**Kick-off: GPS camera quadcopter, 250 mm class**

Our customer distributes consumer electronics to retail chains under its own label. The chains want an outdoor camera quadcopter for beginners. They review the range every year, largely on returns, so whatever breaks often must be replaceable at home. Plan for 30,000 a year.

**Flight**
- 250 mm between diagonally opposite motors; flying mass at most 450 g.
- 15 minutes of hover from one 7.4 V pack, with a fifth of the charge left.
- Holds its position in 8 m/s of wind, and flies home if the link is lost.
- Control over 250 m in the open, within the 100 mW allowed at 2.4 GHz.
- The pilot can tell front from rear at dusk.

**Camera**
- 1080p, sent live and stored on a microSD card that the owner can reach.
- View adjustable in flight from level to straight down.
- No visible shake from the rotors.

**Use**
- Dry weather, 0 to 40 °C; 25 flying hours without a new motor.
- Survives a flat landing at 5 g.
- The owner changes the pack and the propellers without tools, and the landing gear with one cross-head screwdriver. Neither pack nor propellers may come loose in flight.
- The pack's housing meets UL 94 V-0. The pack charges outside the craft on the customer's present charger, which has a three-way JST XH balance plug.
- With its propellers packed separately, the craft fits a carton insert of 230 × 230 × 115 mm.

**Our plant**
We mould plastics and assemble small electronics. Our presses mould one material at a time. The final assembly line has no soldering stations, so any soldering is done beforehand on the bench.

## Design

## Fifteen minutes from one pack

Two 1800 mAh cells hold 7.4 V × 1.8 Ah = 13.3 Wh. With a fifth left, 15 minutes allows 43 W. Camera and electronics take about 3 W, which leaves 40 W for the rotors.

Ideal hover power is T^1.5 / √(2ρA). At the full 450 g on four 152 mm propellers it is 22 W, so motors and propellers together would need 55 % efficiency. That is too much to expect at this size. At 397 g it falls to 18 W, or 46 %, so I aim for 400 g.

| Choice | Options | What decides |
|---|---|---|
| Propeller | 127, **152** or 178 mm | 127 mm needs 22 W even at 397 g; 178 mm discs touch on axes 176 mm apart |
| Arms | folding or **fixed** | fixed arms fit the carton; hinges would put play and moving leads in every arm |
| Motor | geared brushed or **direct brushless** | brushes and gears wear over 25 hours |
| Pack entry | roof, belly or **tail** | GPS needs the roof, the camera fills the belly |
| Camera servo | on the tilt axis or **geared beside it** | on the axis, its 15.3 mm body would reach 25 mm from the middle; the housing's half width is 17.5 mm |

The motors stand at x ±89 and y ±88 mm. Neighbouring discs clear each other by 24 mm.

## Rotors that tighten their own caps

Hover takes about 1 N a rotor, at an estimated 107 rev/s. With 60 % propeller efficiency that is 18 W / 0.6 / 4 = 7.5 W, or 11 mN·m. Torque grows with thrust.

| Axis | Needed | Available |
|---|---|---|
| Rotor, hover | 11 mN·m | 25 mN·m steady |
| Rotor, 2.3 N on a full pack | 26 mN·m | 42 mN·m at 7 A |
| Camera tilt | about 3 mN·m, mostly its felt brake | 10 mN·m steady |

Each motor has a 12-slot stator and 14 magnets in a steel sleeve. Two 3 × 6 × 2.5 mm bearings enter its aluminium base from opposite ends. Thrust passes from shaft to clip, shim and lower bearing.

The propeller sits on a flat-sided dog and an M5 stud. Clockwise rotors have left-hand threads, so drag on the cap tightens it; a dimple marks those caps.

A wrong propeller would flip the craft at take-off. So the dog has two flats, 6.4 mm apart, on clockwise rotors and four, 7.4 mm across, on the others; neither enters the other propeller's pocket. The dog is 5.2 mm high and the stud rises 5.1 mm above a seated hub, so a wrong propeller hides the stud and its cap finds no thread. A 1.5 mm dog would leave 3.6 mm of stud to fasten it on.

## Two shells, closed after the test

The airframe parts at one level plane, 69 mm above the ground. The lower shell carries motors, boards and landing gear, so motors, lights and boards can be plugged in and tested before the canopy closes. Eight screws and a stepped lip then make each arm a closed section.

At the arm's root, 2.3 N × 79 mm = 182 N·mm. The lower half alone, a channel with a section modulus of about 50 mm³, sees 4 MPa. ABS yields near 40 MPa, which is ample even where the vents raise the stress.

Each skid is a leaning nylon loop. In a 20 N landing each of the four pads takes 5 N, 24.5 mm inside the bend. On an 8.8 × 2.4 mm band that gives 15 MPa. The loops lift the camera, so that its lens clears the ground by 15.5 mm when it looks straight down.

## A pack that cannot back out

The pack slides in from the tail onto its power plug. A quarter-turn lever under its end cap hooks ahead of a catch on the belly and clicks at both ends. The cells have 2.2 mm for swelling.

At the limit the craft draws 4 × 7 + 1.3 = 29.3 A. The cells give 1.8 × 25 = 45 A and the XT60 carries 30 A steadily.

## Keeping rotor shake out of the picture

The whole camera, about 30 g, hangs on three silicone dampers of 1 N/mm each: √(3000 / 0.03) / 2π = 50 Hz. At 107 rev/s roughly a quarter of the shake passes. The screws' 6.5 mm flanges cannot pass the 5.6 mm holes in the lid, so a torn damper does not drop the camera.

One acetal plate holds both the servo and the head's right pivot, which fixes the gear centres in a single moulding. The felt brake keeps the head from rattling in the backlash.

The video module gives off up to 2 W. Its heat sink relies on moving air, so the flight board switches the camera off while the craft waits on the ground.

## Finding north and home

The GPS patch lies under the plastic roof, the compass in the tail. The battery leads land near the nose, 7.2 mm apart and 94 mm from the compass. In hover their 6 A disturb it by about 1 µT, against some 20 µT of horizontal earth field. The rear arms' leads pass closer, so the heading needs a test at full throttle.

## Pieces and processes

| Pieces | Material | Process and what it asks |
|---|---|---|
| Shells, battery tunnel, GPS tray, camera case, lid and head | ABS | moulded; draft, bosses for tapping screws; slides for the case's side slots |
| Skids, propellers, magnet cages | PA6 | moulded; a 0.3 mm land on the blades' edges |
| Light lenses, tail window | PC | moulded apart, as the presses run one material |
| Battery case and lid | PC-ABS V0 | moulded, welded ultrasonically on 0.3 mm ridges |
| Tilt plate, gears, battery lock | acetal | moulded; run dry |
| Motor bases, bells, caps | aluminium 6061-T6 | turned; bases and bells also milled |
| Rotor sleeves | mild steel | turned from tube, nickel plated |
| Shafts | stainless 420 | cold headed, hardened, ground |
| Heat sink | aluminium 6063-T6 | sawn from a finned extrusion |
| Circuit boards | FR4 | etched, reflowed |
| Skid pads, foams, felt, GPS shield | EPDM, foam, felt, copper | die cut |

Bought: cells, connectors, wound stators, magnets, bearings, dampers, servo, antennas, screws, clips, shims, O-rings, and the GPS, compass, camera, video and charge-protection modules.

## Leads, assembly and mending

Each arm's speed controller has a six-core pigtail to the flight board; motor and light plug into the controller. Soldering stays on the bench.

1. Motors, lights and speed controllers go into the lower shell.
2. Battery plug, tunnel, flight board and GPS tray follow; leads are plugged in and the craft is tested.
3. Canopy, skids and camera are screwed on from below.
4. Propellers and pack go on last.

A skid comes off with two screws. The camera comes off with three screws and one plug.

## Check against the brief

| Target | Verdict |
|---|---|
| 250 mm class | met, 250.3 mm |
| 450 g | met by estimate, 397 g |
| 15 minutes | open; needs 46 % efficiency, no reserve. With 60 % in the propellers, load and idle current take 4 × 2.1 A × 4.3 V = 36 of the 40 W; winding and controller losses must be worked out, and blades or winding changed if they pass 4 W |
| 8 m/s wind, return home | to be tested; drag near 0.3 N asks for about 4° of lean, thrust is twice the weight |
| 250 m at 100 mW | to be tested; 88 dB path loss leaves −68 dBm |
| Front and rear at dusk | to be tested; red lights in front, green behind |
| 1080p, live and on card | card access met, from behind; the sensor gives 1080p, but what the video module sends and stores is to be confirmed by its maker |
| Level to straight down | met, 90° |
| No visible shake | to be tested |
| 0 to 40 °C, dry | to be tested; camera cooling is the doubt, and the processor's temperature at 40 °C must be worked out |
| 25 hours | to be tested; motors are open to dust |
| 5 g flat landing | skids met, 15 MPa where moist PA6 yields near 40; sockets and screws to be tested |
| Changes by the owner | skids met, two cross-head screws each; propeller caps and the pull on the pack's plug to be tested by hand |
| Nothing comes loose | pack held by its lever, propellers by handed threads; to be tested under vibration |
| V-0 housing | to be confirmed at 1.0 mm wall |
| Present charger | met, JST XH socket in the pack's nose |
| Carton | met, 205 × 204 × 102 mm with caps, in 230 × 230 × 115 mm |
| 30,000 a year | not shown; press hours and the machining of 120,000 bells are to be worked out |

Weak spots that stay open:
- The caps are smooth and may be hard to loosen by hand; they need a knurl.
- Nothing short of the short-circuit fuse cuts the current in flight. A cut-off would drop the craft. But the 50 A fuse lies above the cells' 45 A, so its rating has to be settled against cells and leads.
- A broken arm means replacing a whole shell. Beginners will break arms, so from the first sale canopy and lower shell are both sold as spares, the lower one with motors, lights and speed controllers fitted, which leaves the owner only screws and plugs. Whether some 20 screws suit a beginner has to be asked of the customer.
- The battery plug and flight board are joined on the bench, so the board hangs by its leads while the tunnel goes in; the line needs a rest for it.
- The joint of shaft and bell alone keeps the spinning rotor on its shaft. Its press is 0.01 mm at most, which strains the bell's bore by 0.01 / 4 = 0.25 %; 0.03 mm would strain it by 0.75 %, beyond aluminium's elastic 0.4 %. Warmth and tolerances can use up so light a press, so a retaining compound holds the joint. Its holding force needs a test before any craft ships.

design.py (build123d, millimetres) builds the pieces and their assembly, and ends with product, the parts list, where each made piece names the folder of its shop programs. Its other words: bodies: what moves as one, the first standing still; joins: how the copies of a body hold; joints: a tree, each at 0 in the pose drawn; after: joints that move first; holds_by: the pair that keeps a setting, or hand, or load; stops: copies that meet at the end of a range; couples: gears, screws, belts and cables; followers: pushed along until they touch; cables: drawn only; order: each copy with the way it comes from, and how far; show: about six seconds of the product at work; comes_out: pulls right out; limbs: a latch, tab or flap that bends as part of its piece; yearly: how many are made in a year; spec: the ratings, loads, sizes and flows of such a product; drives: what moves each axis; tools: tool points with their payload; balances: it walks, flies, swims or balances. Part 1 of 3:

FILE: design.py
"""GPS camera quadcopter of the 250 mm class. The nose points to -x, the craft's left side to -y."""

import math
from functools import cache
from itertools import accumulate

from build123d import *


UP = (Align.CENTER, Align.CENTER, Align.MIN)
DOWN = (Align.CENTER, Align.CENTER, Align.MAX)

# Axes
MOTOR_X, MOTOR_Y, ARM_ANGLE = 89, 88, 50.5
CORNERS = [(-1, -1), (-1, 1), (1, 1), (1, -1)]
ROTORS = ["front left", "front right", "rear right", "rear left"]
BLADE_ANGLES = [122.5, 50.5, 129, 49]
CLOCKWISE, ANTICLOCKWISE = [0, 2], [1, 3]
TILT_X, TILT_Z, TILT_RANGE = -41, 31, 90  # level to straight down

# Skin. PLAN is half the outline at the seam; a level is (z, nose, tail, half width at FORE, half width at AFT).
SEAM, ROOF = 69, 90.6
WALL, BELLY, HULL_END = 1.4, 47, 52.2
PLAN = [(-62, 0), (-60.5, 9), (-56, 17.5), (-48, 23), (-36, 26), (-22, 27), (0, 26.3), (20, 25.3), (36, 24.8), (46, 23.7),
        (51.5, 21.5), (56.5, 16.8), (62.5, 10.5), (66.7, 4.5), (68, 0)]
FORE, AFT = PLAN[5], PLAN[10]
CANOPY = [(66, -62.2, 68.1, 27.1, 21.6), (SEAM, -62, 68, 27, 21.5), (72.5, -60.8, 67.9, 26.7, 21.3), (76, -58, 67.7, 26.2, 21),
          (80, -53.5, 67.5, 25, 20.3), (84, -47.8, 67.1, 22.9, 19), (87, -41.5, 66.6, 19.7, 17), (89, -34.5, 65.9, 15.2, 14),
          (90.2, -27, 65, 10, 10.3), (ROOF, -22, 64.2, 6, 7.5)]
HULL = [(72, -62.3, 68.1, 27.7, 21.8), (SEAM, -62, 68, 27, 21.5), (65, -61, 67.9, 25.9, 21.1), (60, -58.7, 67.8, 24.3, 20.7),
        (54.5, -55, 67.6, 22.4, 20.2), (50.5, -51.5, 67.2, 20.8, 19.5), (48.3, -48.8, 66.6, 19, 18.4),
        (47.3, -46.6, 65.8, 17.3, 17.1), (BELLY, -45, 65, 16, 15.9)]
# An arm's sections stand across y: (y, top, bottom). Its crown rises at the root to run into the canopy.
ARM = [(16, 84.3, 59.8), (20, 82.6, 60), (25, 80.4, 60.2), (30, 78.9, 60.4), (37, 77.6, 60.7), (46, 76.4, 61.2),
       (60, 74.8, 62), (74, 73.4, 62.8), (MOTOR_Y, 72.2, 63.6)]
ARM_TIP_HALF, ARM_TAPER, ROOT_BLEND = 5.1, 0.108, 3.5
ARCH = [(1, 0), (0.99, 0.3), (0.9, 0.6), (0.7, 0.83), (0.38, 0.965), (0, 1)]
LIP_HIGH, LIP_INSET, LIP_PLAY = 0.9, 0.8, 0.15  # stepped lip along the seam
GROOVE, GROOVE_DEEP = 0.5, 0.3
PANEL_LONG, PANEL_WIDE, PANEL_X, SEAM_LINE_Y = 53, 14.6, -0.5, 14.2
WINDOW_X, WINDOW_LONG, WINDOW_WIDE, WINDOW_SEAT = 48.3, 24, 5, 88.6

# Motor cups and what lies in the arms; places along an arm count from the motor's axis, outward positive
CUP_R, CUP_BORE_R, CUP_TOP, CUP_BOTTOM, BUMPER_R = 13.7, 12.2, 74, 60.5, 17.3
MOTOR_Z, FLOOR = 66.2, 2.4
CUP_FLOOR = MOTOR_Z - FLOOR
TONGUE_HALF = 6.7
LENS_R, LENS_BOTTOM, LENS_WALL = 11.6, 58.2, 1.1  # lights under the cups
LIGHT_Z, LIGHT_BOARD, LIGHT_PIN_Y = 61.6, (8.4, 16, 0.8), 6
TIP_SCREW, ROOT_SCREW, SCREW_SEAT = -24, (31.3, 26.7), 65.5  # the root's screws stand clear of the skids
COLLAR, COLLAR_TOP, WIRE_SLOT = 6.7, 70.3, 1.4  # keep the leads from under the tip's boss
ESC_Z, ESC_THICK, ESC_OUTER, ESC_SCREW, ESC_INNER, ESC_HALVES = 67.8, 1.0, -30, -64, -71, (5.4, 8.4)
ARM_VENT, ARM_VENT_AT = (14, 1.4), (-52, 1.8)
MOTOR_PIN, PIN_HOLE, RING_WALL, RING_HIGH = (7.5, 0), 2.5, 1.2, 2.2  # clock and centre a motor

# Bosses for ST2.2 and 1.7 tapping screws, and the spigots on which the boards sit
PILOT, CLEAR, BOSS, WELL, WELL_BOSS, DRAFT, ROOT_FILLET = 1.7, 2.4, 4.4, 4.7, 6.9, 1, 0.4
SMALL_PILOT, SMALL_CLEAR, SMALL_BOSS, FLANGED_SCREW = 1.35, 1.9, 3.4, (1.7, 4)
BOARD_HOLE, BOARD_SPIGOT, SPIGOT_HIGH = 3.4, 3.2, 0.9

# Skids
SKID_Y, SKID_TOP_Y, SKID_WIDE, SKID_THICK, SKID_RIB = 53.5, 29, 8.8, 2.4, 1.7
SKID_HALF, SKID_TOP_HALF, SKID_BEND, SKID_SEAT = 60, 37.5, 10, 59.8
SKID_SCREW = (45, 28)
LUG_X, LUG_LONG, LUG_THICK = 42.3, 12.6, 3.4
PAD_X, PAD, PAD_CORNER = 35.5, (19, 7, 2), 1.5

# Battery and its tunnel
PACK_FRONT, PACK_HALF, PACK_BOTTOM, PACK_TOP, PACK_WALL, PACK_LEAD = -36, 17, 48.8, 68.6, 1.0, (2, 5)
GRIP_X, GRIP_END, GRIP_HALF, GRIP_RIBS = 56, 64, 12, [(58, 1.8), (60.2, 1.8), (62.6, 3)]  # a rib is (x, width); the last is a lip
DIRECTOR = (0.5, 0.3)  # energy director of the lid's weld as moulded, width and height
CELL, CELL_X = (78, 30, 7.8), 15  # 2.2 above them is left for swelling
CELL_PAD, CELL_PAD_CORNER, CELL_PAD_ROOM = (15, 14, 3), 1, 2.1
XT60, XT60_Z, XT60_NOSE, PLUG_LONG, PLUG_SCREW = (15.6, 8.2), 63.5, 7.5, 15.7, (-47.5, 10.6)  # Amass XT60 body, width and height
BALANCE = (7, 9.9, 6.1)  # three-way JST XH, side entry
PLUG_X = PACK_FRONT - 0.5  # the pack stops on the hull before it reaches the plug's mouth
LOCK_X, LOCK_Z, LOCK_THICK, LOCK_TURN, LOCK_PIVOT, LOCK_HUB = 58.5, 42.4, 2.2, 90, 4.5, 5.5
FINGER, FINGER_ARC, STOP_ARC, LOCK_PLAY = (9.5, 11.5), 50, 60, 0.4
DETENT_R, DETENT_LIFT, DETENT_FLANK, DETENT_ARM, CAM_ARC = 6.8, 0.5, 45, (10, 1.6, 4.4), 79  # clicks in at both ends; 70 N mm with the O-ring
LOCK_RING = (4.5, 1.5)  # O-ring
TUNNEL_HALF, TUNNEL_WALL, TUNNEL_SCREW, TUNNEL_FLARE = 18.6, 1.2, (10, 21.4), (40, 45, 0.8)  # the flare is (from x, to x, by)

# Flight board, speed controllers, GPS and compass
BOARD_Z, BOARD_THICK, BOARD_FRONT, BOARD_REAR, BOARD_HALF = 74.8, 1.0, -41, 46, 17.5
BOARD_SCREWS = [(-17, -13.5), (-17, 13.5), (17, -10.5), (17, 13.5)]  # one stands in, so that board and tray fit one way only
BAROMETER = (10, 5)
BATTERY_PADS = [(-35, 3.6), (-35, -3.6)]
LOCK_PLUG_PITCH, LOCK_PLUG_MOUTH = 2, 4.2  # Molex Pico-Lock, 6.5 A a contact
SIGNAL_PITCH = 1  # JST SH
ARM_SOCKET, CAMERA_SOCKET, GPS_SOCKET, COMPASS_SOCKET, ANTENNA_SOCKET = (30, 13), (-24.3, 0), (23.3, 0), (42.8, 9), (42.8, -8)
ESC_LEAD_X, ESC_LEAD_YS, ESC_MOTOR_SOCKET, ESC_LIGHT_SOCKET = -5, (-6.4, -4.2, -0.8, 0.8, 4.2, 6.4), 7.8, 26
LIGHT_PADS = [(-2.8, -6.6), (-2.8, -4.9), (-2.8, -3.2)]
TRAY_Z, TRAY_WALL, FOOT_FLOOR, SHIELD, SHIELD_CORNER, GPS = 80.2, 1.2, 1.0, (27, 21, 0.3), 2, (22, 20, 2)
FOAM, FOAM_CORNER = (6, 6, 5), 1  # keeps draught and light off the barometer, on which the tray squeezes it by 30%
ANTENNA, ANTENNA_FIN = (7, 22, 0.3), (51, 79.5)  # a fin of the tunnel is (x, top)
COMPASS, COMPASS_FIN = (7, 10, 1.8), (60.5, 85)  # in the tail, clear of the motors' current

# Camera
CASE_FRONT, CASE_REAR, CASE_HALF, CASE_WALL, CASE_TOP = -51.9, 16.7, 17.5, 1.3, 44.7
CASE_KEEL, CASE_SLOPE = 19.9, 8.3
CASE_RIM, CASE_REAR_RIM, CASE_STEP_X, CASE_GAP = 43.4, 40.5, -10, 0.5
VENT_X, VENT_PITCH, VENTS, VENT_WIDE, VENT_TOP = -15.8, 4.5, 6, 1.4, 37.4
BALL_R, BALL_FLAT, BALL_WALL, BARREL_R, BARREL_END, TRUNNION = 12, 9.7, 1.3, 6.5, -15.5, 6
CHEEK_Y = BALL_FLAT + 0.3

# Inside and above the camera
DAMPERS, DAMPER_Z, DAMPER_D, DAMPER_WAIST, DAMPER_POST, EAR_R = [(-36, -21.3), (-36, 21.3), (20.9, 0)], 41.1, 7, 5.6, 5.4, 4.3
DAMPER_WALL, DAMPER_FOOT, DAMPER_RISE = 0.4, 4.2, 0.6  # the bellows at each end
FLANGE_D = 6.5  # the screws' flanges don't pass the lid's ears, so the camera is captive
LID_SCREWS, LID_BOSS, SPRUE_PEG = [(-49, -14.6), (-49, 14.6), (13.9, 0)], 3.8, 3.4
AIR_SLOTS = (-4, 0, 4, 8)  # in floor and lid, below and above the heat sink
CAMERA_LEAD, LEAD_SLOT = (-39.5, -13.4), (8.4, 3.6)  # passes a six-way JST SH plug
BALL_PINS, HOLDER, SENSOR_LEAD = [(5.5, -6), (5.5, 6)], 8.6, 1.5
MODULE, TEETH, GEAR_WIDE, GEAR_Y, GEAR_BORE, GEAR_FLAT, MESH_ANGLE = 0.5, 34, 2.5, 12, 4.6, 1.8, 8.5
CENTRES = MODULE * TEETH + 0.1  # opened for the play of moulded seats
SERVO_X = TILT_X + CENTRES * math.cos(math.radians(MESH_ANGLE))
SERVO_Z = TILT_Z + CENTRES * math.sin(math.radians(MESH_ANGLE))
SERVO, SERVO_NOSE, SERVO_NECK, SERVO_COLLAR, SERVO_Y = (16, 15.3, 8), 3.8, 7, 5, 9.8
SERVO_EAR, SERVO_EAR_Y, SERVO_HOLE = (3, 1, 5), 8.2, 1.7  # the holes stand so far off the servo's body
SPLINE_D, SPLINE_ROOT, SPLINE_TEETH = 3.9, 3.4, 15  # the micro servo's 15T spline
PLATE_THICK, PLATE_R, PLATE_REAR, PLATE_BOTTOM, TENONS, TENON = 1.7, 7.4, -8.3, 28.5, (TILT_X, -16), 4
FELT, FELT_ROOM = (6.2, 12.2, 1), 0.85  # 1 N on the ball's flat, which brakes the head with 2.6 N mm
VIDEO_Z, VIDEO_FRONT, VIDEO_REAR, VIDEO_HALF, VIDEO_SCREWS = 37.6, -7.5, 15.1, 15.5, [(-4.8, -12.6), (-4.8, 12.6)]
LOOM_Y, SENSOR_Y, SERVO_PLUG_Y, COAX_SOCKET = 9, -5.5, 5.5, (-5.5, 0.7)  # the video board's sockets
CARD_Y, CARD_Z, CARD_SLOT = -9, 38.75, (11.6, 1.3)  # for a microSD card, 11 x 1 in section
SINK, SINK_X, SINK_BASE, FINS, FIN, CHIP_HIGH = (16, 19, 7), 1.5, 1.5, 6, 1, 1.2
WIFI_AT = (-19.5, -10.5)

# Size 1806 outrunner
BASE_D, BASE_THICK, SEAT_D, TUBE_D, TUBE_TOP, STEP_D = 19.6, 2.8, 9, 7.5, 12, 5
NOTCH_WIDE, NOTCH_R = 4, 7.5
LENS_SCREWS = [(8 * math.cos(math.radians(a)), 8 * math.sin(math.radians(a))) for a in (45, 225)]  # M2 at 16 mm
BASE_SCREWS = [(6 * math.cos(math.radians(a)), 6 * math.sin(math.radians(a))) for a in (135, 315)]  # M2 at 12 mm
BEARING_BORE, BEARING_D, BEARING_WIDE, BALL_TRACK, BALL_D = 3, 6, 2.5, 2.25, 1  # MR63ZZ
BEARING_SEAT, SHAFT_D = BEARING_D - 0.01, BEARING_BORE - 0.005  # N7, and g5 so that the rotor slides in by hand
STATOR_D, STATOR_Z, STATOR_HIGH, SLOTS, TOOTH = 18, 5.6, 6, 12, 1.5
BELL_D, SLEEVE_BORE, SLEEVE_Z, SLEEVE_TOP = 23, 21.4, 4.4, 13.9
POLES, MAGNET_THICK, MAGNET_HIGH, MAGNET_FILL, COMB_HIGH = 14, 1.4, 7, 0.8, 3
SPIGOT_Z, SPIGOT_D, BELL_BORE, BELL_CEILING, RIM_TOP, SPOKE_TOP = 12.2, 21.46, 19.4, 14.8, 14.6, 16.2
SPOKES, SPOKE_WIDE, WINDOW_CORNER, BELL_CHAMFER = 6, 2.8, 1.25, 0.8
HUB_D, HUB_TOP, DOG_HIGH = 9, 18.8, 5.2  # so high that the hub of a wrong propeller hides the stud from its cap
DOGS = {-1: (6.4, 11), 1: (7.4, 7.4)}  # two flats on clockwise rotors, four on the others; the hub's round trims the corners
STUD_D, PITCH, STUD_TOP, THREAD_LONG, STUD_CHAMFER = 5, 0.8, 31.4, 5.8, 0.6  # M5
SHAFT_HEAD_D, SHAFT_TOP, SHAFT_END, SHAFT_HOLE_D, SHAFT_HOLE_TOP = 4.01, 18.6, -1.6, 4, 19.3  # a press of 0.01 at most
SHIM, CLIP_GROOVE, CLIP_THICK = 0.2, 2.3, 0.6  # DIN 6799
LEAD, SEAT_LEAD = 0.3, 0.2  # lead-in chamfers

# Propeller 6 x 3.5 in. A station is (radius, leading edge, trailing edge, pitch angle, thickness)
PROP_HUB_D, PROP_HUB_HIGH, BLADE_Z = 11.6, 7.5, 3.5
BLADE_EDGE = 0.3  # the land at the mould's parting, on the round nose and the trailing edge
TAIL = (1, 0.7)  # so far ahead of the trailing edge the blade is still so thick, that the mould fills
BLADE = [(4, 3, -3, 22, 3), (8, 4.4, -4, 23.5, 2.6), (13, 6.8, -5.3, 24, 2), (20, 8.3, -6.9, 22.5, 1.7), (30, 8.1, -8, 20.5, 1.5),
         (42, 7.5, -7.9, 17.5, 1.3), (54, 6.7, -6.8, 14.5, 1.15), (64, 5.9, -5.5, 13, 1), (70, 5, -4.6, 12, 0.95),
         (74, 2.6, -4, 11.5, 0.9), (76, -0.6, -3.7, 11.5, 0.8)]
CAP_D, CAP_HIGH, CAP_CHAMFERS, CAP_HOLE_DEEP, CAP_THREAD_DEEP, DIMPLE_D = 11, 9.5, (0.3, 0.5), 8.4, 7.2, 1.6
GRIP_RING = (5, 1)  # O-ring
SQUEEZED = 0.8  # of an O-ring's cord


def pod(corner, z=0):
    """The frame of one motor: on its axis, with x outward along the arm."""
    sx, sy = corner
    return Location((sx * MOTOR_X, sy * MOTOR_Y, z), (0, 0, sy * (90 - sx * (90 - ARM_ANGLE))))


def in_arm(corner, along, across=0, z=0):
    return tuple((pod(corner) * Pos(along, across, z)).position)


def four(x, y):
    return [(sx * x, sy * y) for sx, sy in CORNERS]


TIP_SCREWS, ROOT_SCREWS = [in_arm(corner, TIP_SCREW)[:2] for corner in CORNERS], four(*ROOT_SCREW)
SHELL_SCREWS = TIP_SCREWS + ROOT_SCREWS


def cone(at, z, d, to, draft=DRAFT):
    """A drafted post or core pin: d across at z, and growing from there to the height 'to' (shrinking, if the draft is negative)."""
    high, plane = abs(to - z), Plane((at[0], at[1], z), z_dir=(0, 0, to - z))
    if not draft:
        return Solid.make_cylinder(d / 2, high, plane)
    return Solid.make_cone(d / 2, d / 2 + high * math.tan(math.radians(draft)), high, plane)


def rib(x, y, z, long, wide, to, draft=DRAFT):
    """A drafted block: long by wide at z, and growing from there to the height 'to'."""
    grow = 2 * abs(to - z) * math.tan(math.radians(draft))
    ends = [Wire.make_rect(long + g, wide + g, Plane((x, y, h))) for h, g in ((z, 0), (to, grow))]
    return Solid.make_loft(ends, ruled=True)


def sector(inner, outer, middle, angle, z, to):
    """A piece of a ring about the z axis, which tapers from z to the height 'to'."""
    rays = [math.radians(middle + angle * k / 2) for k in (-1, 0, 1)]
    with BuildPart() as piece:
        with BuildSketch(Plane.XY.offset(z)):
            Circle(outer)
            Circle(inner, mode=Mode.SUBTRACT)
            Polygon((0, 0), *[(3 * outer * math.cos(a), 3 * outer * math.sin(a)) for a in rays], align=None, mode=Mode.INTERSECT)
        extrude(amount=to - z, taper=DRAFT)
    return piece.part


# ---------------------------------------------------------------- skin

def level(z, nose, tail, fore, aft, inset=0):
    """The fuselage's outline at one height."""
    nose, tail, fore, aft = nose + 1.15 * inset, tail - 1.15 * inset, fore - inset, aft - inset
    ring = PLAN + [(x, -y) for x, y in PLAN[-2:0:-1]]
    points = []
    for x, y in ring:
        mix = min(max((x - FORE[0]) / (AFT[0] - FORE[0]), 0), 1)
        along = (x - PLAN[0][0]) / (PLAN[-1][0] - PLAN[0][0])
        points.append(Vector(nose + along * (tail - nose), y * ((1 - mix) * fore / FORE[1] + mix * aft / AFT[1]), z))
    run = [0, *accumulate(math.dist(a, b) for a, b in zip(ring, ring[1:] + ring[:1]))]
    return Face(Wire([Edge.make_spline(points, periodic=True, parameters=run)]))


@cache
def fuselage(up, inset=0):
    """The canopy (up = 1) or the hull (up = -1), running a little past the seam."""
    rows = CANOPY if up > 0 else HULL
    squeeze = 1 - inset / abs(rows[-1][0] - SEAM)
    with BuildPart() as body:
        loft([level(SEAM + (z - SEAM) * squeeze, *sizes, inset) for z, *sizes in rows])
    return body.part


def arm_span(y, inset):
    """An arm's middle and half width, both along x."""
    slant = math.radians(ARM_ANGLE)
    return MOTOR_X - (MOTOR_Y - y) / math.tan(slant), (ARM_TIP_HALF + (MOTOR_Y - y) * ARM_TAPER - inset) / math.sin(slant)


def arm_section(corner, up, y, high, inset):
    (x, half), lean = arm_span(y, inset), 0.07
    side = [(half + 2 * lean, -2)] + [((half - lean * high * v) * u, high * v) for u, v in ARCH]
    points = [Vector(corner[0] * (x + u), corner[1] * y, SEAM + up * v) for u, v in side + [(-u, v) for u, v in side[-2::-1]]]
    return Face(Wire([Edge.make_spline(points, parameters=list(range(len(points)))), Edge.make_line(points[-1], points[0])]))


@cache
def arms(up, inset=0):
    with BuildPart() as body:
        for corner in CORNERS:
            loft([arm_section(corner, up, y, abs((top if up > 0 else bottom) - SEAM) - inset, inset) for y, top, bottom in ARM])
    return body.part


@cache
def skin(up, inset=0):
    with BuildPart() as body:
        add(fuselage(up, inset))
        add(arms(up, inset))
        if not inset:  # the arms are blended on the outside only, which thickens their roots
            split(bisect_by=Plane((0, 0, SEAM - up * 1.2), z_dir=(0, 0, up)))
            middles = [Vector(sx * arm_span(FORE[1], 0)[0], sy * FORE[1], SEAM + up * 11) for sx, sy in CORNERS]
            fillet([edges().sort_by(lambda edge: (edge @ 0.5 - middle).length)[0] for middle in middles], ROOT_BLEND)
    return body.part


def seam_outline(inset):
    """Fuselage and arms at the seam, drawn in by inset."""
    with BuildSketch() as outline:
        add(level(0, *CANOPY[1][1:], inset))
        for sx, sy in CORNERS:
            (x0, half0), (x1, half1) = arm_span(ARM[0][0], inset), arm_span(MOTOR_Y, inset)
            points = [(x0 - half0, ARM[0][0]), (x0 + half0, ARM[0][0]), (x1 + half1, MOTOR_Y), (x1 - half1, MOTOR_Y)]
            Polygon(*[(sx * x, sy * y) for x, y in points][::sx * sy], align=None)
        fillet([v for v in vertices() if ARM[0][0] < abs(v.Y) < MOTOR_Y / 2], ROOT_BLEND + inset)
    return outline.sketch.moved(Pos(Z=SEAM))


def behind(x, half=23):
    """All that lies behind the hull's open end; the end leans by the draft."""
    lean = math.tan(math.radians(DRAFT))
    with BuildPart() as space:
        with BuildSketch(Plane.XZ):
            Polygon((x + lean * (SEAM - BELLY + 8), BELLY - 8), (x + 80, BELLY - 8), (x + 80, SEAM + 8), (x - lean * 8, SEAM + 8), align=None)
        extrude(amount=half, both=True)
    return space.part


# ---------------------------------------------------------------- airframe

def roof_lines():
    """The engraved lines of the roof: its panel, the spine, two long seams and the notch beside each."""
    with BuildPart() as lines:
        with BuildSketch(Plane.XY.offset(SEAM + 4)):
            with Locations((PANEL_X, 0)):
                SlotOverall(PANEL_LONG + GROOVE, PANEL_WIDE + GROOVE)
            with Locations((-3, 0)):
                Rectangle(86, GROOVE)
            with Locations((PANEL_X, 0)):
                SlotOverall(PANEL_LONG - GROOVE, PANEL_WIDE - GROOVE, mode=Mode.SUBTRACT)
            for side in (-1, 1):
                with Locations((-0.5, side * SEAM_LINE_Y)):
                    Rectangle(105, GROOVE)
                for grow, mode in ((GROOVE, Mode.ADD), (0, Mode.SUBTRACT)):
                    foot, top = SEAM_LINE_Y - GROOVE / 2 + grow / 2, SEAM_LINE_Y - 2.4 - grow
                    points = [(-13 - grow, foot), (-11.5 - grow, top), (10.5 + grow, top), (12 + grow, foot)]
                    Polygon(*[(x, side * y) for x, y in points][::side], align=None, mode=mode)
        extrude(amount=ROOF - SEAM)
        add(fuselage(1, GROOVE_DEEP), mode=Mode.SUBTRACT)
    return lines.part


def motor_rooms():
    return [cone(at, SEAM - 1, 2 * CUP_BORE_R + 0.1, CUP_TOP + 1, -0.5) for at in four(MOTOR_X, MOTOR_Y)]


def window_opening():
    with BuildPart() as opening:
        with BuildSketch(Plane.XY.offset(WINDOW_SEAT - 2)):
            with Locations((WINDOW_X, 0)):
                SlotOverall(WINDOW_LONG + 0.3, WINDOW_WIDE + 0.3)
        extrude(amount=6)
    return opening.part


@cache
def make_upper_shell():
    with BuildPart() as tongue:  # closes the cable notch of a motor cup
        add(cone((0, 0), SEAM - 1, 2 * CUP_R, CUP_TOP, -2))
        with Locations((-CUP_R, 0, SEAM)):
            Box(8, 2 * TONGUE_HALF, 20, mode=Mode.INTERSECT)
    with BuildPart() as inside:
        add([cone(at, SCREW_SEAT + 1.2, BOSS, ROOF - 10, 0.75) for at in SHELL_SCREWS])
        with Locations((WINDOW_X - 2, 0, WINDOW_SEAT)):
            Box(WINDOW_LONG - 6, WINDOW_WIDE + 3.6, 1, align=UP)
        with Locations((0, 0, SEAM + 1.5)):
            above = Box(300, 300, 30, align=UP, mode=Mode.PRIVATE)
        add(above.cut(skin(1, WALL / 2)), mode=Mode.SUBTRACT)
    with BuildPart() as shell:
        add(skin(1))
        with Locations(*map(pod, CORNERS)):
            add(tongue.part)
        split(bisect_by=Plane.XY.offset(SEAM), keep=Keep.TOP)
        add(skin(1, WALL), mode=Mode.SUBTRACT)
        extrude(seam_outline(LIP_INSET - LIP_PLAY), LIP_HIGH + LIP_PLAY, mode=Mode.SUBTRACT)
        add(motor_rooms(), mode=Mode.SUBTRACT)
        add(roof_lines(), mode=Mode.SUBTRACT)
        add(inside.part)
        for screws, deep in ((TIP_SCREWS, 7.1), (ROOT_SCREWS, 12)):
            add([cone(at, SCREW_SEAT + deep, PILOT - 0.05, SCREW_SEAT, 0.5) for at in screws], mode=Mode.SUBTRACT)
        add(window_opening(), mode=Mode.SUBTRACT)
    return shell.part


def cup():
    """The outside of a motor cup, with its pointed bumper."""
    with BuildPart() as body:
        with BuildSketch(Plane.XZ):
            Polygon((0, CUP_BOTTOM), (CUP_R - 0.4, CUP_BOTTOM), (CUP_R, SEAM), (CUP_R - 0.2, CUP_TOP), (0, CUP_TOP), align=None)
            fillet(vertices().sort_by_distance((CUP_R, CUP_BOTTOM))[0], 0.6)
        revolve(axis=Axis.Z)
        with BuildSketch(Plane.XY.offset(SEAM)) as bumper:
            Polygon((9.5, -8.3), (BUMPER_R + 0.9, 0), (9.5, 8.3), align=None)
            fillet(vertices().sort_by(Axis.X)[-1], 2)
        extrude(bumper.sketch, 2.5, taper=8)
        extrude(bumper.sketch, CUP_BOTTOM + 0.7 - SEAM, taper=6)
    return body.part


def cup_hollows():
    """What is taken out of a cup: the motor's room, the light's room, the cable notch and the holes in the floor."""
    with BuildPart() as hollows:
        add(cone((0, 0), MOTOR_Z, 2 * CUP_BORE_R - 0.1, CUP_TOP + 1))
        add(cone((0, 0), CUP_FLOOR, 2 * LENS_R + 0.3, CUP_BOTTOM - 1))
        add(rib(-CUP_BORE_R, 0, MOTOR_Z + 0.2, 5, 6.4, SEAM + 0.5))
        add(rib(-CUP_BORE_R, 0, SEAM, 5, 2 * (TONGUE_HALF + LIP_PLAY), CUP_TOP + 1))
        with BuildSketch(Plane.XY.offset(CUP_FLOOR - 0.5)):
            Circle(3.5)
            with Locations(*LENS_SCREWS, *BASE_SCREWS):
                Circle(CLEAR / 2)
            with Locations((-8.9, 0)):
                RectangleRounded(5.4, 3.4, 0.5)  # passes the light's two-way JST SH plug, with the motor in place
        extrude(amount=FLOOR + 1)
    return hollows.part


def motor_seat():
    """The ring that centres a motor's base, open for its leads, and the pin that clocks it."""
    bore = BASE_D / 2 + 0.1
    with BuildPart() as seat:
        add(turned([(bore, 0), (bore + RING_WALL, 0), (bore + RING_WALL - 0.05, RING_HIGH), (bore + LEAD, RING_HIGH), (bore, RING_HIGH - LEAD)]))
        with Locations((-bore, 0)):
            Box(6, 7, 10, mode=Mode.SUBTRACT)
        add(cone(MOTOR_PIN, 0, PIN_HOLE - 0.15, RING_HIGH - 0.8, 0))
        chamfer(edges().sort_by_distance((*MOTOR_PIN, RING_HIGH))[0], LEAD)
    return seat.part.moved(Pos(Z=MOTOR_Z))


def arm_vents():
    """Two slots under the switches of each speed controller."""
    along, across = ARM_VENT_AT
    return [rib(along, side * across, CUP_BOTTOM - 1, *ARM_VENT, SCREW_SEAT).moved(pod(corner)) for corner in CORNERS for side in (-1, 1)]


def lower_inside():
    """Bosses, posts and ribs on the inside of the lower shell."""
    with BuildPart() as inside:
        add([cone(at, SCREW_SEAT + 1.2, WELL_BOSS, BELLY + 12) for at in SHELL_SCREWS])
        for corner in CORNERS:
            with Locations(pod(corner)):
                add(cone((ESC_SCREW, 0), ESC_Z, BOSS, BELLY + 12))
                add(cone((ESC_SCREW, 0), ESC_Z + SPIGOT_HIGH, BOARD_SPIGOT, ESC_Z, 0))
                add(cone((TIP_SCREW, 0), COLLAR_TOP, COLLAR, SCREW_SEAT + 1.2))
                add(cone((TIP_SCREW, 0), SCREW_SEAT + 1.2, WELL, COLLAR_TOP + 1), mode=Mode.SUBTRACT)
                add([rib(TIP_SCREW, side * (WELL_BOSS / 2 + WIRE_SLOT + 0.6), SEAM + LIP_HIGH, 1.2, 1.2, BELLY + 12, 0.5) for side in (-1, 1)])
                add(rib(ESC_OUTER - 0.8, 0, ESC_Z + ESC_THICK, 1, 20, BELLY + 12, 0.5))
                add(rib(ESC_OUTER - 0.8, 0, ESC_Z, 3, 2 * ESC_HALVES[0] + 0.4, SEAM + 1), mode=Mode.SUBTRACT)
        for x, y in four(*TUNNEL_SCREW):
            add(cone((x, y), SEAM, BOSS, BELLY, 0.5))
            add(rib(x, y + math.copysign(2.5, y), SEAM - 0.2, BOSS - 1, 5, BELLY, 0.5))
        add([cone(at, SKID_SEAT + 7.6, BOSS, BELLY + 12) for at in four(*SKID_SCREW)])
        for side in (-1, 1):  # posts of the battery plug, braced to the nose
            add(cone((PLUG_SCREW[0], side * PLUG_SCREW[1]), XT60_Z - 0.6, BOSS, BELLY, 0.5))
            add(rib(PLUG_SCREW[0] - 10, side * PLUG_SCREW[1], XT60_Z - 1.6, 20, 0.9, BELLY, 0.5))
        add(rib(PLUG_SCREW[0], 0, XT60_Z - XT60[1] / 2, 1, 2 * PLUG_SCREW[1], BELLY, 0.5))
        add([rib(7, y, PACK_BOTTOM, 84, 1, BELLY + 0.9) for y in (-5, 5)])
        add(skin(-1, WALL / 2), mode=Mode.INTERSECT)
    return inside.part


def skid_sockets():
    """A walled socket under each arm's root, with the boss and the rib that the skid's lug bears on."""
    with BuildPart() as sockets:
        for grow, taper, mode in ((1.4, -DRAFT, Mode.ADD), (0.25, DRAFT, Mode.SUBTRACT)):
            with BuildSketch(Plane.XY.offset(SKID_SEAT - 1.5)):
                with Locations(*four(LUG_X, SKID_TOP_Y)):
                    RectangleRounded(LUG_LONG + 2 * grow, SKID_WIDE + 2 * grow, 2 + grow)
            extrude(amount=9.5, taper=taper, mode=mode)
        add([cone(at, SKID_SEAT, BOSS, SEAM - 1.3) for at in four(*SKID_SCREW)])
        add([rib(x, y, SKID_SEAT, 1.2, SKID_WIDE + 1.2, SEAM - 1.3) for x, y in four(SKID_TOP_HALF + 1.5, SKID_TOP_Y)])
    return sockets.part


def camera_lead_hole():
    with BuildPart() as hole:
        with BuildSketch(Plane.XY.offset(BELLY - 1)):
            with Locations(CAMERA_LEAD):
                SlotOverall(*LEAD_SLOT)
        extrude(amount=9, taper=-DRAFT)
    return hole.part


@cache
def make_lower_shell():
    with BuildPart() as step:
        with Locations((0, 0, SEAM)):
            Box(300, 300, 10, align=UP)
        extrude(seam_outline(LIP_INSET), LIP_HIGH, mode=Mode.SUBTRACT)
    with BuildPart() as shell:
        add(skin(-1))
        add(skid_sockets())
        add([cone(at, BELLY, DAMPER_POST, SEAM - 8, 0.75) for at in DAMPERS[:2]])  # posts and spigots for the camera's dampers
        add([cone(at, DAMPER_Z, SMALL_BOSS, BELLY + 0.8, 0.5) for at in DAMPERS])
        with Locations((LOCK_X, 0)):  # catch of the battery lock
            add(sector(FINGER[0] - 2.5, FINGER[0] - LOCK_PLAY, 180, FINGER_ARC, BELLY + 0.5, LOCK_Z + LOCK_THICK + LOCK_PLAY))
        add(cone((0, 0), DAMPER_Z, SPRUE_PEG, BELLY + 0.8))  # stump of the sprue, which also limits the camera's sway
        add(step.part, mode=Mode.SUBTRACT)
        add(skin(-1, WALL), mode=Mode.SUBTRACT)
        add(lower_inside())
        with Locations(*map(pod, CORNERS)):
            add(cup())
            add(cup_hollows(), mode=Mode.SUBTRACT)
            add(motor_seat())
        holes = [cone(at, SCREW_SEAT, WELL, BELLY + 7) for at in SHELL_SCREWS]
        holes += [cone(in_arm(corner, ESC_SCREW), ESC_Z - 6.05, PILOT - 0.05, SEAM, 0.5) for corner in CORNERS]
        holes += [cone(at, DAMPER_Z + FLANGED_SCREW[1] + 0.7, SMALL_PILOT - 0.05, DAMPER_Z - 1, 0.5) for at in DAMPERS]
        holes += [cone(at, BELLY + WALL, DAMPER_POST - 2.4, SEAM - 5, 0.75) for at in DAMPERS[:2]]
        holes += [cone(at, SKID_SEAT + 6.7, PILOT - 0.05, SKID_SEAT - 1, 0.5) for at in four(*SKID_SCREW)]
        holes += [cone(at, SEAM - 9, PILOT - 0.1, SEAM + 1, 0.5) for at in four(*TUNNEL_SCREW)]
        holes += [cone((PLUG_SCREW[0], side * PLUG_SCREW[1]), XT60_Z - 7, PILOT - 0.1, XT60_Z, 0.5) for side in (-1, 1)]
        add([*holes, *arm_vents(), camera_lead_hole()], mode=Mode.SUBTRACT)
        add([cone(at, SCREW_SEAT - 0.5, CLEAR, SCREW_SEAT + 2) for at in SHELL_SCREWS], mode=Mode.SUBTRACT)
        add(behind(HULL_END), mode=Mode.SUBTRACT)
    return shell.part


def make_tail_window():
    with BuildPart() as window:
        with BuildSketch():
            SlotOverall(WINDOW_LONG, WINDOW_WIDE)
        extrude(amount=ROOF - WINDOW_SEAT)
        chamfer(edges().group_by(Axis.Z)[-1], 0.2)
        with BuildSketch():  # flange
            with Locations((-2, 0)):
                RectangleRounded(WINDOW_LONG - 7, WINDOW_WIDE + 3, 1)
        extrude(amount=-1.1)
    return window.part


def circles_at(z):
    """The roots of the bosses that stand at this height on the part being built."""
    return [edge for edge in edges().filter_by(GeomType.CIRCLE) if edge.is_closed and abs(edge.arc_center.Z - z) < 0.01 and edge.radius > CLEAR / 2 + 0.1]


def make_tunnel():
    """The roof and side walls of the battery bay; it carries the flight board, the radio's antenna and the compass."""
    top, (flare, mouth, wider) = SEAM + TUNNEL_WALL, TUNNEL_FLARE
    with BuildPart() as tunnel:
        with BuildSketch(Plane.XY.offset(SEAM)):
            tail = [(PACK_FRONT, TUNNEL_HALF), (flare, TUNNEL_HALF), (mouth, TUNNEL_HALF + wider), (AFT[0] - 1.5, TUNNEL_HALF), (60, 9.5), (64.5, 2.5)]
            Polygon(*[(x, -y) for x, y in tail], *tail[::-1], align=None)
            with Locations(*four(TUNNEL_SCREW[0], TUNNEL_SCREW[1] - 2)):
                SlotCenterToCenter(4, BOSS + 0.4, rotation=90)
            with Locations(*four(*TUNNEL_SCREW)):
                Circle(CLEAR / 2, mode=Mode.SUBTRACT)
            with Locations((-27, 0), (0, 0), (27, 0)):
                RectangleRounded(14, 18, 3, mode=Mode.SUBTRACT)
        extrude(amount=TUNNEL_WALL)
        with BuildSketch(Plane.XY.offset(SEAM)):  # side walls, flared where the pack enters
            line = [(PACK_FRONT + 1, TUNNEL_HALF - 0.05), (flare, TUNNEL_HALF - 0.05), (mouth, TUNNEL_HALF - 0.05 + wider)]
            wall = [(x, y - TUNNEL_WALL) for x, y in line] + line[::-1]
            for side in (-1, 1):
                Polygon(*[(x, side * y) for x, y in wall][::side], align=None)
        extrude(amount=-8, taper=0.6)
        for (x, z), wide in ((ANTENNA_FIN, ANTENNA[1]), (COMPASS_FIN, COMPASS[1])):
            add(rib(x, 0, z, 1, wide + 0.4, top, 0.5))
            add(rib(x + 1.5, 0, z - 3, 3, 1, top, 0.5))
        add([cone(at, BOARD_Z, BOSS, top) for at in BOARD_SCREWS])
        fillet(circles_at(top), ROOT_FILLET)
        add([cone(at, BOARD_Z + SPIGOT_HIGH, BOARD_SPIGOT, BOARD_Z, 0) for at in BOARD_SCREWS])
        add([cone(at, SEAM + 0.7, PILOT - 0.05, BOARD_Z + 1, 0.5) for at in BOARD_SCREWS], mode=Mode.SUBTRACT)
    return tunnel.part


def on_fin(fin, high):
    """The place of a flat part on the drafted front of one of the tunnel's fins, flush with its top."""
    return Location((fin[0] - 0.5, 0, fin[1]), (0, -89.5, 0)) * Pos(-high / 2)


def make_gps_tray():
    """It stands on the flight board on four hollow feet, which take the board's screws."""
    foot, top = BOARD_Z + BOARD_THICK, TRAY_Z + TRAY_WALL
    with BuildPart() as tray:
        with BuildSketch(Plane.XY.offset(TRAY_Z)):
            RectangleRounded(2 * BOARD_SCREWS[-1][0] + 8, 2 * BOARD_SCREWS[-1][1] + 8, 4)
        extrude(amount=TRAY_WALL)
        add([rib(side * (SHIELD[0] / 2 + 0.7), 0, top + 1.2, 1, 10, top) for side in (-1, 1)])
        add([rib(0, side * (SHIELD[1] / 2 + 0.7), top + 1.2, 10, 1, top) for side in (-1, 1)])
        add([cone(at, foot, WELL_BOSS, TRAY_Z) for at in BOARD_SCREWS])
        fillet(circles_at(TRAY_Z), ROOT_FILLET)
        add([cone(at, foot + FOOT_FLOOR, WELL, top + 1) for at in BOARD_SCREWS], mode=Mode.SUBTRACT)
        add([cone(at, foot - 1, CLEAR, top) for at in BOARD_SCREWS], mode=Mode.SUBTRACT)
    return tray.part


def make_gps_shield():
    with BuildPart() as shield:
        with BuildSketch():
            RectangleRounded(SHIELD[0], SHIELD[1], SHIELD_CORNER)
        extrude(amount=SHIELD[2])
    return shield.part


def make_barometer_foam():
    with BuildPart() as foam:
        with BuildSketch():
            RectangleRounded(FOAM[0], FOAM[1], FOAM_CORNER)
        extrude(amount=FOAM[2])
    return foam.part


SKID_LEAN = math.atan2(SKID_Y - SKID_TOP_Y, SKID_SEAT - SKID_THICK / 2 - PAD[2] - SKID_THICK / 2)
SKID_PLANE = Plane((0, -SKID_Y, PAD[2] + SKID_THICK / 2), x_dir=(1, 0, 0), z_dir=(0, -math.cos(SKID_LEAN), math.sin(SKID_LEAN)))


def skid_outline(grow, shift, past=0):
    """The area inside the skid's middle line, grown outward and shifted along y."""
    high = (SKID_Y - SKID_TOP_Y) / math.sin(SKID_LEAN)
    slope = (SKID_HALF - SKID_TOP_HALF) / high
    side, low = grow * math.hypot(1, slope), -grow / math.cos(SKID_LEAN)
    points = [(SKID_HALF + side - slope * v, v) for v in (low, high + past)]
    with BuildSketch() as outline:
        Polygon(*points, *[(-x, v) for x, v in points[::-1]], align=None)
        fillet(vertices().group_by(Axis.Y)[0], SKID_BEND + grow)
    return outline.sketch.face().moved(Pos(Y=shift) * SKID_PLANE.location)


def make_skid():
    """A flat band in a leaning loop, with a rib round the outside of each leg."""
    edge, thin = SKID_WIDE / 2, SKID_THICK / 2 - 0.06
    with BuildPart() as skid:
        loft([skid_outline(SKID_THICK / 2 + SKID_RIB, shift, -2) for shift in (-0.8, 0.8)])
        Box(2 * PAD_X + PAD[0] + 4, 200, 2 * SKID_BEND, mode=Mode.SUBTRACT)
        loft([skid_outline(grow, shift) for grow, shift in ((thin, -edge), (SKID_THICK / 2, 0), (thin, edge))], ruled=True)
        loft([skid_outline(-grow, shift, 3) for grow, shift in ((thin, -edge - 0.1), (SKID_THICK / 2, 0), (thin, edge + 0.1))], ruled=True, mode=Mode.SUBTRACT)
        with Locations((0, 0, SKID_SEAT - SKID_THICK)):
            Box(200, 200, 10, align=UP, mode=Mode.SUBTRACT)
        with BuildSketch(Plane.XY.offset(SKID_SEAT)):  # lugs
            with Locations((-LUG_X, -SKID_TOP_Y), (LUG_X, -SKID_TOP_Y)):
                RectangleRounded(LUG_LONG, SKID_WIDE, 2)
            with Locations(*[(side * SKID_SCREW[0], -SKID_SCREW[1]) for side in (-1, 1)]):
                Circle(CLEAR / 2, mode=Mode.SUBTRACT)
        extrude(amount=-LUG_THICK)
    return skid.part


def make_skid_pad():
    with BuildPart() as pad:
        with BuildSketch():
            RectangleRounded(PAD[0], PAD[1], PAD_CORNER)
        extrude(amount=PAD[2])
    return pad.part


LIGHT_TURN = Rot(Z=45)
LIGHT_PINS = [(LIGHT_TURN * Pos(0, side * LIGHT_PIN_Y)).position for side in (-1, 1)]


def make_light_lens():
    """A dish under the motor cup; two of the motor's screws hold it. Its origin is the cup's floor."""
    deep, board = LENS_BOTTOM - CUP_FLOOR, LIGHT_Z - CUP_FLOOR
    with BuildPart() as lens:
        add(cone((0, 0), 0, 2 * LENS_R, deep, -DRAFT))
        fillet(faces().sort_by(Axis.Z)[0].edges(), 1.6)
        add(cone((0, 0), deep + LENS_WALL, 2 * (LENS_R - LENS_WALL) - 0.3, 1), mode=Mode.SUBTRACT)
        fillet(faces().filter_by(Axis.Z).sort_by(Axis.Z)[1].edges(), 0.5)
        add([cone(at, 0, WELL_BOSS - 0.5, deep + LENS_WALL) for at in LENS_SCREWS])
        add([cone(at, -1, WELL - 0.4, deep - 1) for at in LENS_SCREWS], mode=Mode.SUBTRACT)
        add([cone(at, -2, 2.2, 1, 0) for at in LENS_SCREWS], mode=Mode.SUBTRACT)
        add([cone(tuple(at), board - LIGHT_BOARD[2], 2.6, deep + LENS_WALL) for at in LIGHT_PINS])
        add([cone(tuple(at), board + 0.4, 1.3, board - LIGHT_BOARD[2]) for at in LIGHT_PINS])
    return lens.part


# ---------------------------------------------------------------- circuit boards

FLIGHT_OUTLINE = [(BOARD_FRONT, -BOARD_HALF + 1.5), (BOARD_FRONT + 1.5, -BOARD_HALF), (BOARD_REAR - 4, -BOARD_HALF), (BOARD_REAR, -BOARD_HALF + 4)]
FLIGHT_OUTLINE += [(x, -y) for x, y in FLIGHT_OUTLINE[::-1]]
ESC_OUTLINE = [(ESC_INNER - ESC_SCREW, -ESC_HALVES[1]), (ESC_OUTER - ESC_SCREW, -ESC_HALVES[0])]
ESC_OUTLINE += [(x, -y) for x, y in ESC_OUTLINE[::-1]]
LIGHT_OUTLINE = [(sx * LIGHT_BOARD[0] / 2, sy * LIGHT_BOARD[1] / 2) for sx, sy in CORNERS[::-1]]
LIGHT_HOLES, LIGHT_HOLE_D = [(0, -LIGHT_PIN_Y), (0, LIGHT_PIN_Y)], 1.5


def bare_board(outline, thick, holes, hole_d):
    with BuildPart() as board:
        with BuildSketch():
            Polygon(*outline, align=None)
            with Locations(*holes):
                Circle(hole_d / 2, mode=Mode.SUBTRACT)
        extrude(amount=thick)
    return board.part


def make_flight_board():
    return bare_board(FLIGHT_OUTLINE, BOARD_THICK, BOARD_SCREWS, BOARD_HOLE)


def make_speed_controller():
    return bare_board(ESC_OUTLINE, ESC_THICK, [(0, 0)], BOARD_HOLE)


def make_light_board():
    return bare_board(LIGHT_OUTLINE, LIGHT_BOARD[2], LIGHT_HOLES, LIGHT_HOLE_D)


# ---------------------------------------------------------------- motor and propeller

def turned(profile):
    with BuildPart() as piece:
        with BuildSketch(Plane.XZ):
            Polygon(*profile, align=None)
        revolve(axis=Axis.Z)
    return piece.part


def make_motor_base():
    """A flange with the bearing tube; the bearings enter from both ends against a step."""
    bore, step, lead = BEARING_SEAT / 2, STEP_D / 2, SEAT_LEAD
    with BuildPart() as base:
        add(turned([(bore + lead, 0), (BASE_D / 2 - LEAD, 0), (BASE_D / 2, LEAD), (BASE_D / 2, BASE_THICK), (SEAT_D / 2, BASE_THICK),
                    (SEAT_D / 2, STATOR_Z), (TUBE_D / 2, STATOR_Z), (TUBE_D / 2, TUBE_TOP - lead), (TUBE_D / 2 - lead, TUBE_TOP),
                    (bore + lead, TUBE_TOP), (bore, TUBE_TOP - lead), (bore, TUBE_TOP - BEARING_WIDE), (step, TUBE_TOP - BEARING_WIDE),
                    (step, BEARING_WIDE), (bore, BEARING_WIDE), (bore, lead)]))
        with BuildSketch():
            with Locations(*LENS_SCREWS, *BASE_SCREWS):
                Circle(1)
            with Locations(MOTOR_PIN):
                Circle(PIN_HOLE / 2)
            with Locations((-NOTCH_R - 3, 0)):
                SlotCenterToCenter(6, NOTCH_WIDE)
        extrude(amount=BASE_THICK, mode=Mode.SUBTRACT)
    return base.part


WINDOW_ROOT = (SPOKE_WIDE / 2 + WINDOW_CORNER) / math.sin(math.pi / SPOKES) + 0.5


def window_line(reach):
    """The middle of a cutter of the corner's radius, round one window of the bell: out along two spokes from its root."""
    half, beside = math.pi / SPOKES, SPOKE_WIDE / 2 + WINDOW_CORNER
    root = (WINDOW_ROOT, (WINDOW_ROOT * math.sin(half) - beside) / math.cos(half))
    out = (root[0] + reach * math.cos(half), root[1] + reach * math.sin(half))
    return [(out[0], -out[1]), (root[0], -root[1]), root, out]


@cache
def spoked_bell(hand):
    """Spoked top of the rotor, with the driving dog and the M5 stud for the propeller; hand is 1 if it turns anticlockwise."""
    rim, stud, seat, dog = BELL_D / 2, STUD_D / 2, SHAFT_HOLE_D / 2, HUB_TOP + DOG_HIGH
    with BuildPart() as bell:
        add(turned([(0, SHAFT_HOLE_TOP), (seat - 0.1, SHAFT_HOLE_TOP), (seat - 0.1, SHAFT_HOLE_TOP - 0.5), (seat, SHAFT_HOLE_TOP - 0.5),
                    (seat, BELL_CEILING + LEAD), (seat + LEAD, BELL_CEILING), (BELL_BORE / 2, BELL_CEILING), (BELL_BORE / 2, SPIGOT_Z),
                    (SPIGOT_D / 2 - LEAD, SPIGOT_Z), (SPIGOT_D / 2, SPIGOT_Z + LEAD), (SPIGOT_D / 2, SLEEVE_TOP), (rim, SLEEVE_TOP),
                    (rim, SPOKE_TOP - BELL_CHAMFER), (rim - BELL_CHAMFER, SPOKE_TOP), (HUB_D / 2, SPOKE_TOP), (HUB_D / 2, dog - LEAD),
                    (HUB_D / 2 - LEAD, dog), (stud, dog), (stud, STUD_TOP - STUD_CHAMFER), (stud - STUD_CHAMFER, STUD_TOP), (0, STUD_TOP)]))
        with BuildSketch(Plane.XY.offset(RIM_TOP)):
            with BuildSketch(mode=Mode.PRIVATE) as window:
                Polygon(*window_line(8)[::-1], align=None)
                offset(amount=WINDOW_CORNER)
            with PolarLocations(0, SPOKES):
                add(window.sketch)
        extrude(amount=SPOKE_TOP - RIM_TOP, mode=Mode.SUBTRACT)
        with BuildSketch(Plane.XY.offset(HUB_TOP)):  # flats of the dog
            Circle(HUB_D)
            Rectangle(*DOGS[hand], mode=Mode.SUBTRACT)
        extrude(amount=DOG_HIGH, mode=Mode.SUBTRACT)
    return bell.part


def make_bell_left():
    return spoked_bell(-1)


def make_bell_right():
    return spoked_bell(1)


def make_sleeve():
    bore, rim = SLEEVE_BORE / 2, BELL_D / 2
    return turned([(bore, SLEEVE_Z), (rim, SLEEVE_Z), (rim, SLEEVE_TOP), (bore + SEAT_LEAD, SLEEVE_TOP), (bore, SLEEVE_TOP - SEAT_LEAD)])


GROOVE_TOP, GROOVE_BOTTOM = -SHIM, -SHIM - CLIP_THICK - 0.1


def make_shaft():
    r, head, groove = SHAFT_D / 2, SHAFT_HEAD_D / 2, CLIP_GROOVE / 2
    return turned([(0, SHAFT_END), (r - LEAD, SHAFT_END), (r, SHAFT_END + LEAD), (r, GROOVE_BOTTOM), (groove, GROOVE_BOTTOM), (groove, GROOVE_TOP),
                   (r, GROOVE_TOP), (r, TUBE_TOP), (head, TUBE_TOP), (head, SHAFT_TOP - LEAD), (head - LEAD, SHAFT_TOP), (0, SHAFT_TOP)])


def make_stator():
    with BuildPart() as core:
        with BuildSketch(Plane.XY.offset(STATOR_Z)):
            Circle(STATOR_D / 2)
            Circle(STATOR_D / 2 - 0.7, mode=Mode.SUBTRACT)
            with PolarLocations(STATOR_D / 2, SLOTS, 180 / SLOTS):
                Rectangle(3, 1.2, mode=Mode.SUBTRACT)
            with PolarLocations(6.5, SLOTS):
                Rectangle(4.2, TOOTH)
            Circle(4.8)
            Circle(TUBE_D / 2 + 0.02, mode=Mode.SUBTRACT)
        extrude(amount=STATOR_HIGH)
    return core.part


def make_winding():
    middle = STATOR_Z + STATOR_HIGH / 2
    with BuildPart() as coil:
        for r, wide, high in ((4.95, 2.4, STATOR_HIGH + 2), (7.9, 3.8, STATOR_HIGH + 2.8)):
            with BuildSketch(Plane.YZ.offset(r)):
                with Locations((0, middle)):
                    RectangleRounded(wide, high, wide / 2 - 0.3)
        loft()
        with Locations((6.5, 0, middle)):
            Box(5, TOOTH, STATOR_HIGH, mode=Mode.SUBTRACT)
    with BuildPart() as winding:
        with PolarLocations(0, SLOTS):
            add(coil.part)
        add(turned([(5.2, STATOR_Z - 1.5), (7.2, STATOR_Z - 1.5), (7.2, STATOR_Z - 0.8), (5.2, STATOR_Z - 0.8)]))  # links between the coils
    return winding.part


def make_magnet():
    with BuildPart() as magnet:
        with BuildSketch(Plane.XZ):
            with Locations((SLEEVE_BORE / 2 - 0.02, SPIGOT_Z)):
                Rectangle(MAGNET_THICK, MAGNET_HIGH, align=(Align.MAX, Align.MAX))
        revolve(axis=Axis.Z, revolution_arc=MAGNET_FILL * 360 / POLES)
    return magnet.part


def make_magnet_cage():
    """A ring under the magnets, whose comb spaces them evenly."""
    outer, seat, pitch = SLEEVE_BORE / 2 - 0.03, SPIGOT_Z - MAGNET_HIGH, 360 / POLES
    inner = outer - MAGNET_THICK + 0.1
    with BuildPart() as cage:
        add(turned([(inner, SLEEVE_Z), (outer, SLEEVE_Z), (outer, seat), (inner, seat)]))
        with PolarLocations(0, POLES):
            add(sector(inner + 0.05, outer - 0.05, (1 + MAGNET_FILL) * pitch / 2, (1 - MAGNET_FILL) * pitch - 0.3, seat, seat + COMB_HIGH))
    return cage.part


def make_ring(bore, outside, high):
    return turned([(bore / 2, 0), (outside / 2, 0), (outside / 2, high), (bore / 2, high)])

def make_bearing_outer():
    """Outer ring with its shields, which lie a little below its faces, and its row of balls."""
    with BuildPart() as ring:
        add(turned([(2.1, 0.2), (2.6, 0.2), (2.6, 0), (BEARING_D / 2, 0), (BEARING_D / 2, BEARING_WIDE), (2.6, BEARING_WIDE),
                    (2.6, BEARING_WIDE - 0.2), (2.1, BEARING_WIDE - 0.2)]))
        with Locations((0, 0, BEARING_WIDE / 2)):
            Torus(BALL_TRACK, BALL_D / 2 - 0.03)
    return ring.part


def make_bearing_inner():
    with BuildPart() as ring:
        add(make_ring(BEARING_BORE, 4.1, BEARING_WIDE))
        with Locations((0, 0, BEARING_WIDE / 2)):
            Torus(BALL_TRACK, BALL_D / 2, mode=Mode.SUBTRACT)
    return ring.part


def make_e_clip():
    with BuildPart() as clip:
        Cylinder(3, CLIP_THICK, align=UP)
        Cylinder(CLIP_GROOVE / 2, CLIP_THICK, align=UP, mode=Mode.SUBTRACT)
        with Locations((2, 0)):
            Box(4, 0.85 * CLIP_GROOVE, 2, mode=Mode.SUBTRACT)
    return clip.part


def blade_section(hand, r, lead, trail, pitch, thick):
    """A cambered aerofoil with a round nose and a tapered tail; hand is 1 for a propeller that turns anticlockwise."""
    steps, rise, chord = (0, 0.15, 0.3, 0.5, 0.7, 0.85, 1), math.tan(math.radians(pitch)), lead - trail

    def point(behind_nose, off):
        s, y = behind_nose / chord, lead - behind_nose
        return Vector(r, hand * y, BLADE_Z + y * rise + 0.16 * chord * s * (1 - s) + off)

    def half(root):
        wedge = BLADE_EDGE + (TAIL[1] - BLADE_EDGE) * root
        return (wedge + (thick - (BLADE_EDGE + TAIL[1]) / 2) * 2.6 * root * (1 - root ** 2)) / 2

    top, bottom = ([point((chord - TAIL[0]) * root ** 2, side * half(root)) for root in steps] for side in (1, -1))
    tail = [top[-1], point(chord, BLADE_EDGE / 2), point(chord, -BLADE_EDGE / 2), bottom[-1]]
    return Face(Wire([Edge.make_spline(top, parameters=list(steps)), *map(Edge.make_line, tail[:-1], tail[1:]),
                      Edge.make_spline(bottom, parameters=list(steps)), Edge.make_line(bottom[0], top[0])]))


@cache
def blade(hand):
    with BuildPart() as one:
        loft([blade_section(hand, *station) for station in BLADE])
    return one.part


def propeller(hand):
    with BuildPart() as prop:
        Cylinder(PROP_HUB_D / 2, PROP_HUB_HIGH, align=UP)
        with PolarLocations(0, 2):
            add(blade(hand))
        Cylinder(STUD_D / 2 + 0.075, PROP_HUB_HIGH, align=UP, mode=Mode.SUBTRACT)
        with BuildSketch():  # pocket for the bell's dog
            Circle(HUB_D / 2 + 0.1)
            Rectangle(*[side + 0.15 for side in DOGS[hand]], mode=Mode.INTERSECT)
        extrude(amount=DOG_HIGH + 0.15, mode=Mode.SUBTRACT)
        with Locations((0, 0, PROP_HUB_HIGH)):  # seat of the grip ring
            Cylinder(GRIP_RING[0] / 2 + GRIP_RING[1] + 0.25, SQUEEZED * GRIP_RING[1], align=DOWN, mode=Mode.SUBTRACT)
    return prop.part


def make_propeller_cw():
    return propeller(-1)


def make_propeller_ccw():
    return propeller(1)


def make_cap_right():
    r, thread, core, (foot, top) = CAP_D / 2, STUD_D / 2, (STUD_D - PITCH) / 2, CAP_CHAMFERS
    return turned([(0, CAP_HOLE_DEEP), (core, CAP_HOLE_DEEP), (core, CAP_THREAD_DEEP), (thread, CAP_THREAD_DEEP), (thread, 0.1), (thread + SEAT_LEAD, 0),
                   (r - foot, 0), (r, foot), (r, CAP_HIGH - top), (r - top, CAP_HIGH), (0, CAP_HIGH)])


def make_cap_left():
    """A dimple tells the left-hand cap."""
    with BuildPart() as cap:
        add(make_cap_right())
        with Locations((0, 0, CAP_HIGH)):
            Cone(0, DIMPLE_D / 2, DIMPLE_D / 2 / math.tan(math.radians(60)), align=DOWN, mode=Mode.SUBTRACT)
    return cap.part


def make_o_ring(bore, cord):
    with BuildPart() as ring:
        Torus((bore + cord) / 2, cord / 2)
    return ring.part


# ---------------------------------------------------------------- battery

CAP_FRONT = HULL_END  # the end cap stops on the hull's end
PACK_RIM = PACK_TOP - PACK_WALL
BULKHEAD = CELL_X - CELL[0] / 2 - CELL_PAD_ROOM  # its rear face, which carries the cells' pad
GUARD, GUARD_Z = (7.6, 27, 1), XT60_Z - XT60[1] / 2 - 1  # protection board
GUARD_X = BULKHEAD - 1.1 - GUARD[0] / 2
WELDS = [(x0, x1, side * (half - 0.55)) for x0, x1, half in ((PACK_FRONT + 6, CAP_FRONT, PACK_HALF), (GRIP_X + 1, GRIP_END - 1.5, GRIP_HALF)) for side in (-1, 1)]


def pack_body(inset, rear):
    """The part of the battery case that enters the bay, with a lead-in round its nose."""
    front, low, lead = PACK_FRONT + inset, PACK_BOTTOM + inset, 1 - 0.16 * inset
    with BuildPart() as body:
        add(rib((front + rear) / 2, 0, PACK_TOP + 1, rear - front, 2 * (PACK_HALF - inset), low, -0.6))
        fillet(edges().group_by(Axis.Z)[0].filter_by(Axis.X), 3.4 - inset)
        nose = faces().sort_by(Axis.X)[0]
        chamfer(nose.edges().sort_by(Axis.Z)[:-1], lead * PACK_LEAD[0], lead * PACK_LEAD[1], reference=nose)
    return body.part


def grip_ribs():
    return [((x, side * (GRIP_HALF - 0.3)), d) for x, d in GRIP_RIBS for side in (-1, 1)]


def pack_cap(inset):
    """The end cap, which carries the hull's lines on to the tail, with a parallel flat on each side for finger and thumb."""
    front, rear = CAP_FRONT + 2.5 - inset, GRIP_END - inset
    with BuildPart() as grip:
        add(rib((front + rear) / 2, 0, PACK_TOP, rear - front, 2 * (GRIP_HALF - inset), BELLY + inset, -0.6))
        fillet(edges().group_by(Axis.Z)[0].filter_by(Axis.X), 2 - inset)
    with BuildPart() as cap:
        add(fuselage(-1, inset))
        add(behind(CAP_FRONT + inset), mode=Mode.INTERSECT)
        add([rib(GRIP_X - inset + 10, side * (GRIP_HALF - inset + 7.5), PACK_TOP, 20, 20, BELLY - 1, 0.6) for side in (-1, 1)], mode=Mode.SUBTRACT)
        add(grip.part)
    return cap.part


def socket_notch():
    """For the power socket, and the balance socket below it."""
    with BuildPart() as notch:
        add(rib(PACK_FRONT, 0, XT60_Z - XT60[1] / 2, 4, XT60[0] + 0.1, PACK_TOP + 2))
        add(rib(PACK_FRONT, 0, GUARD_Z - BALANCE[2] - 0.1, 4, BALANCE[1] + 0.2, PACK_TOP + 2))
    return notch.part
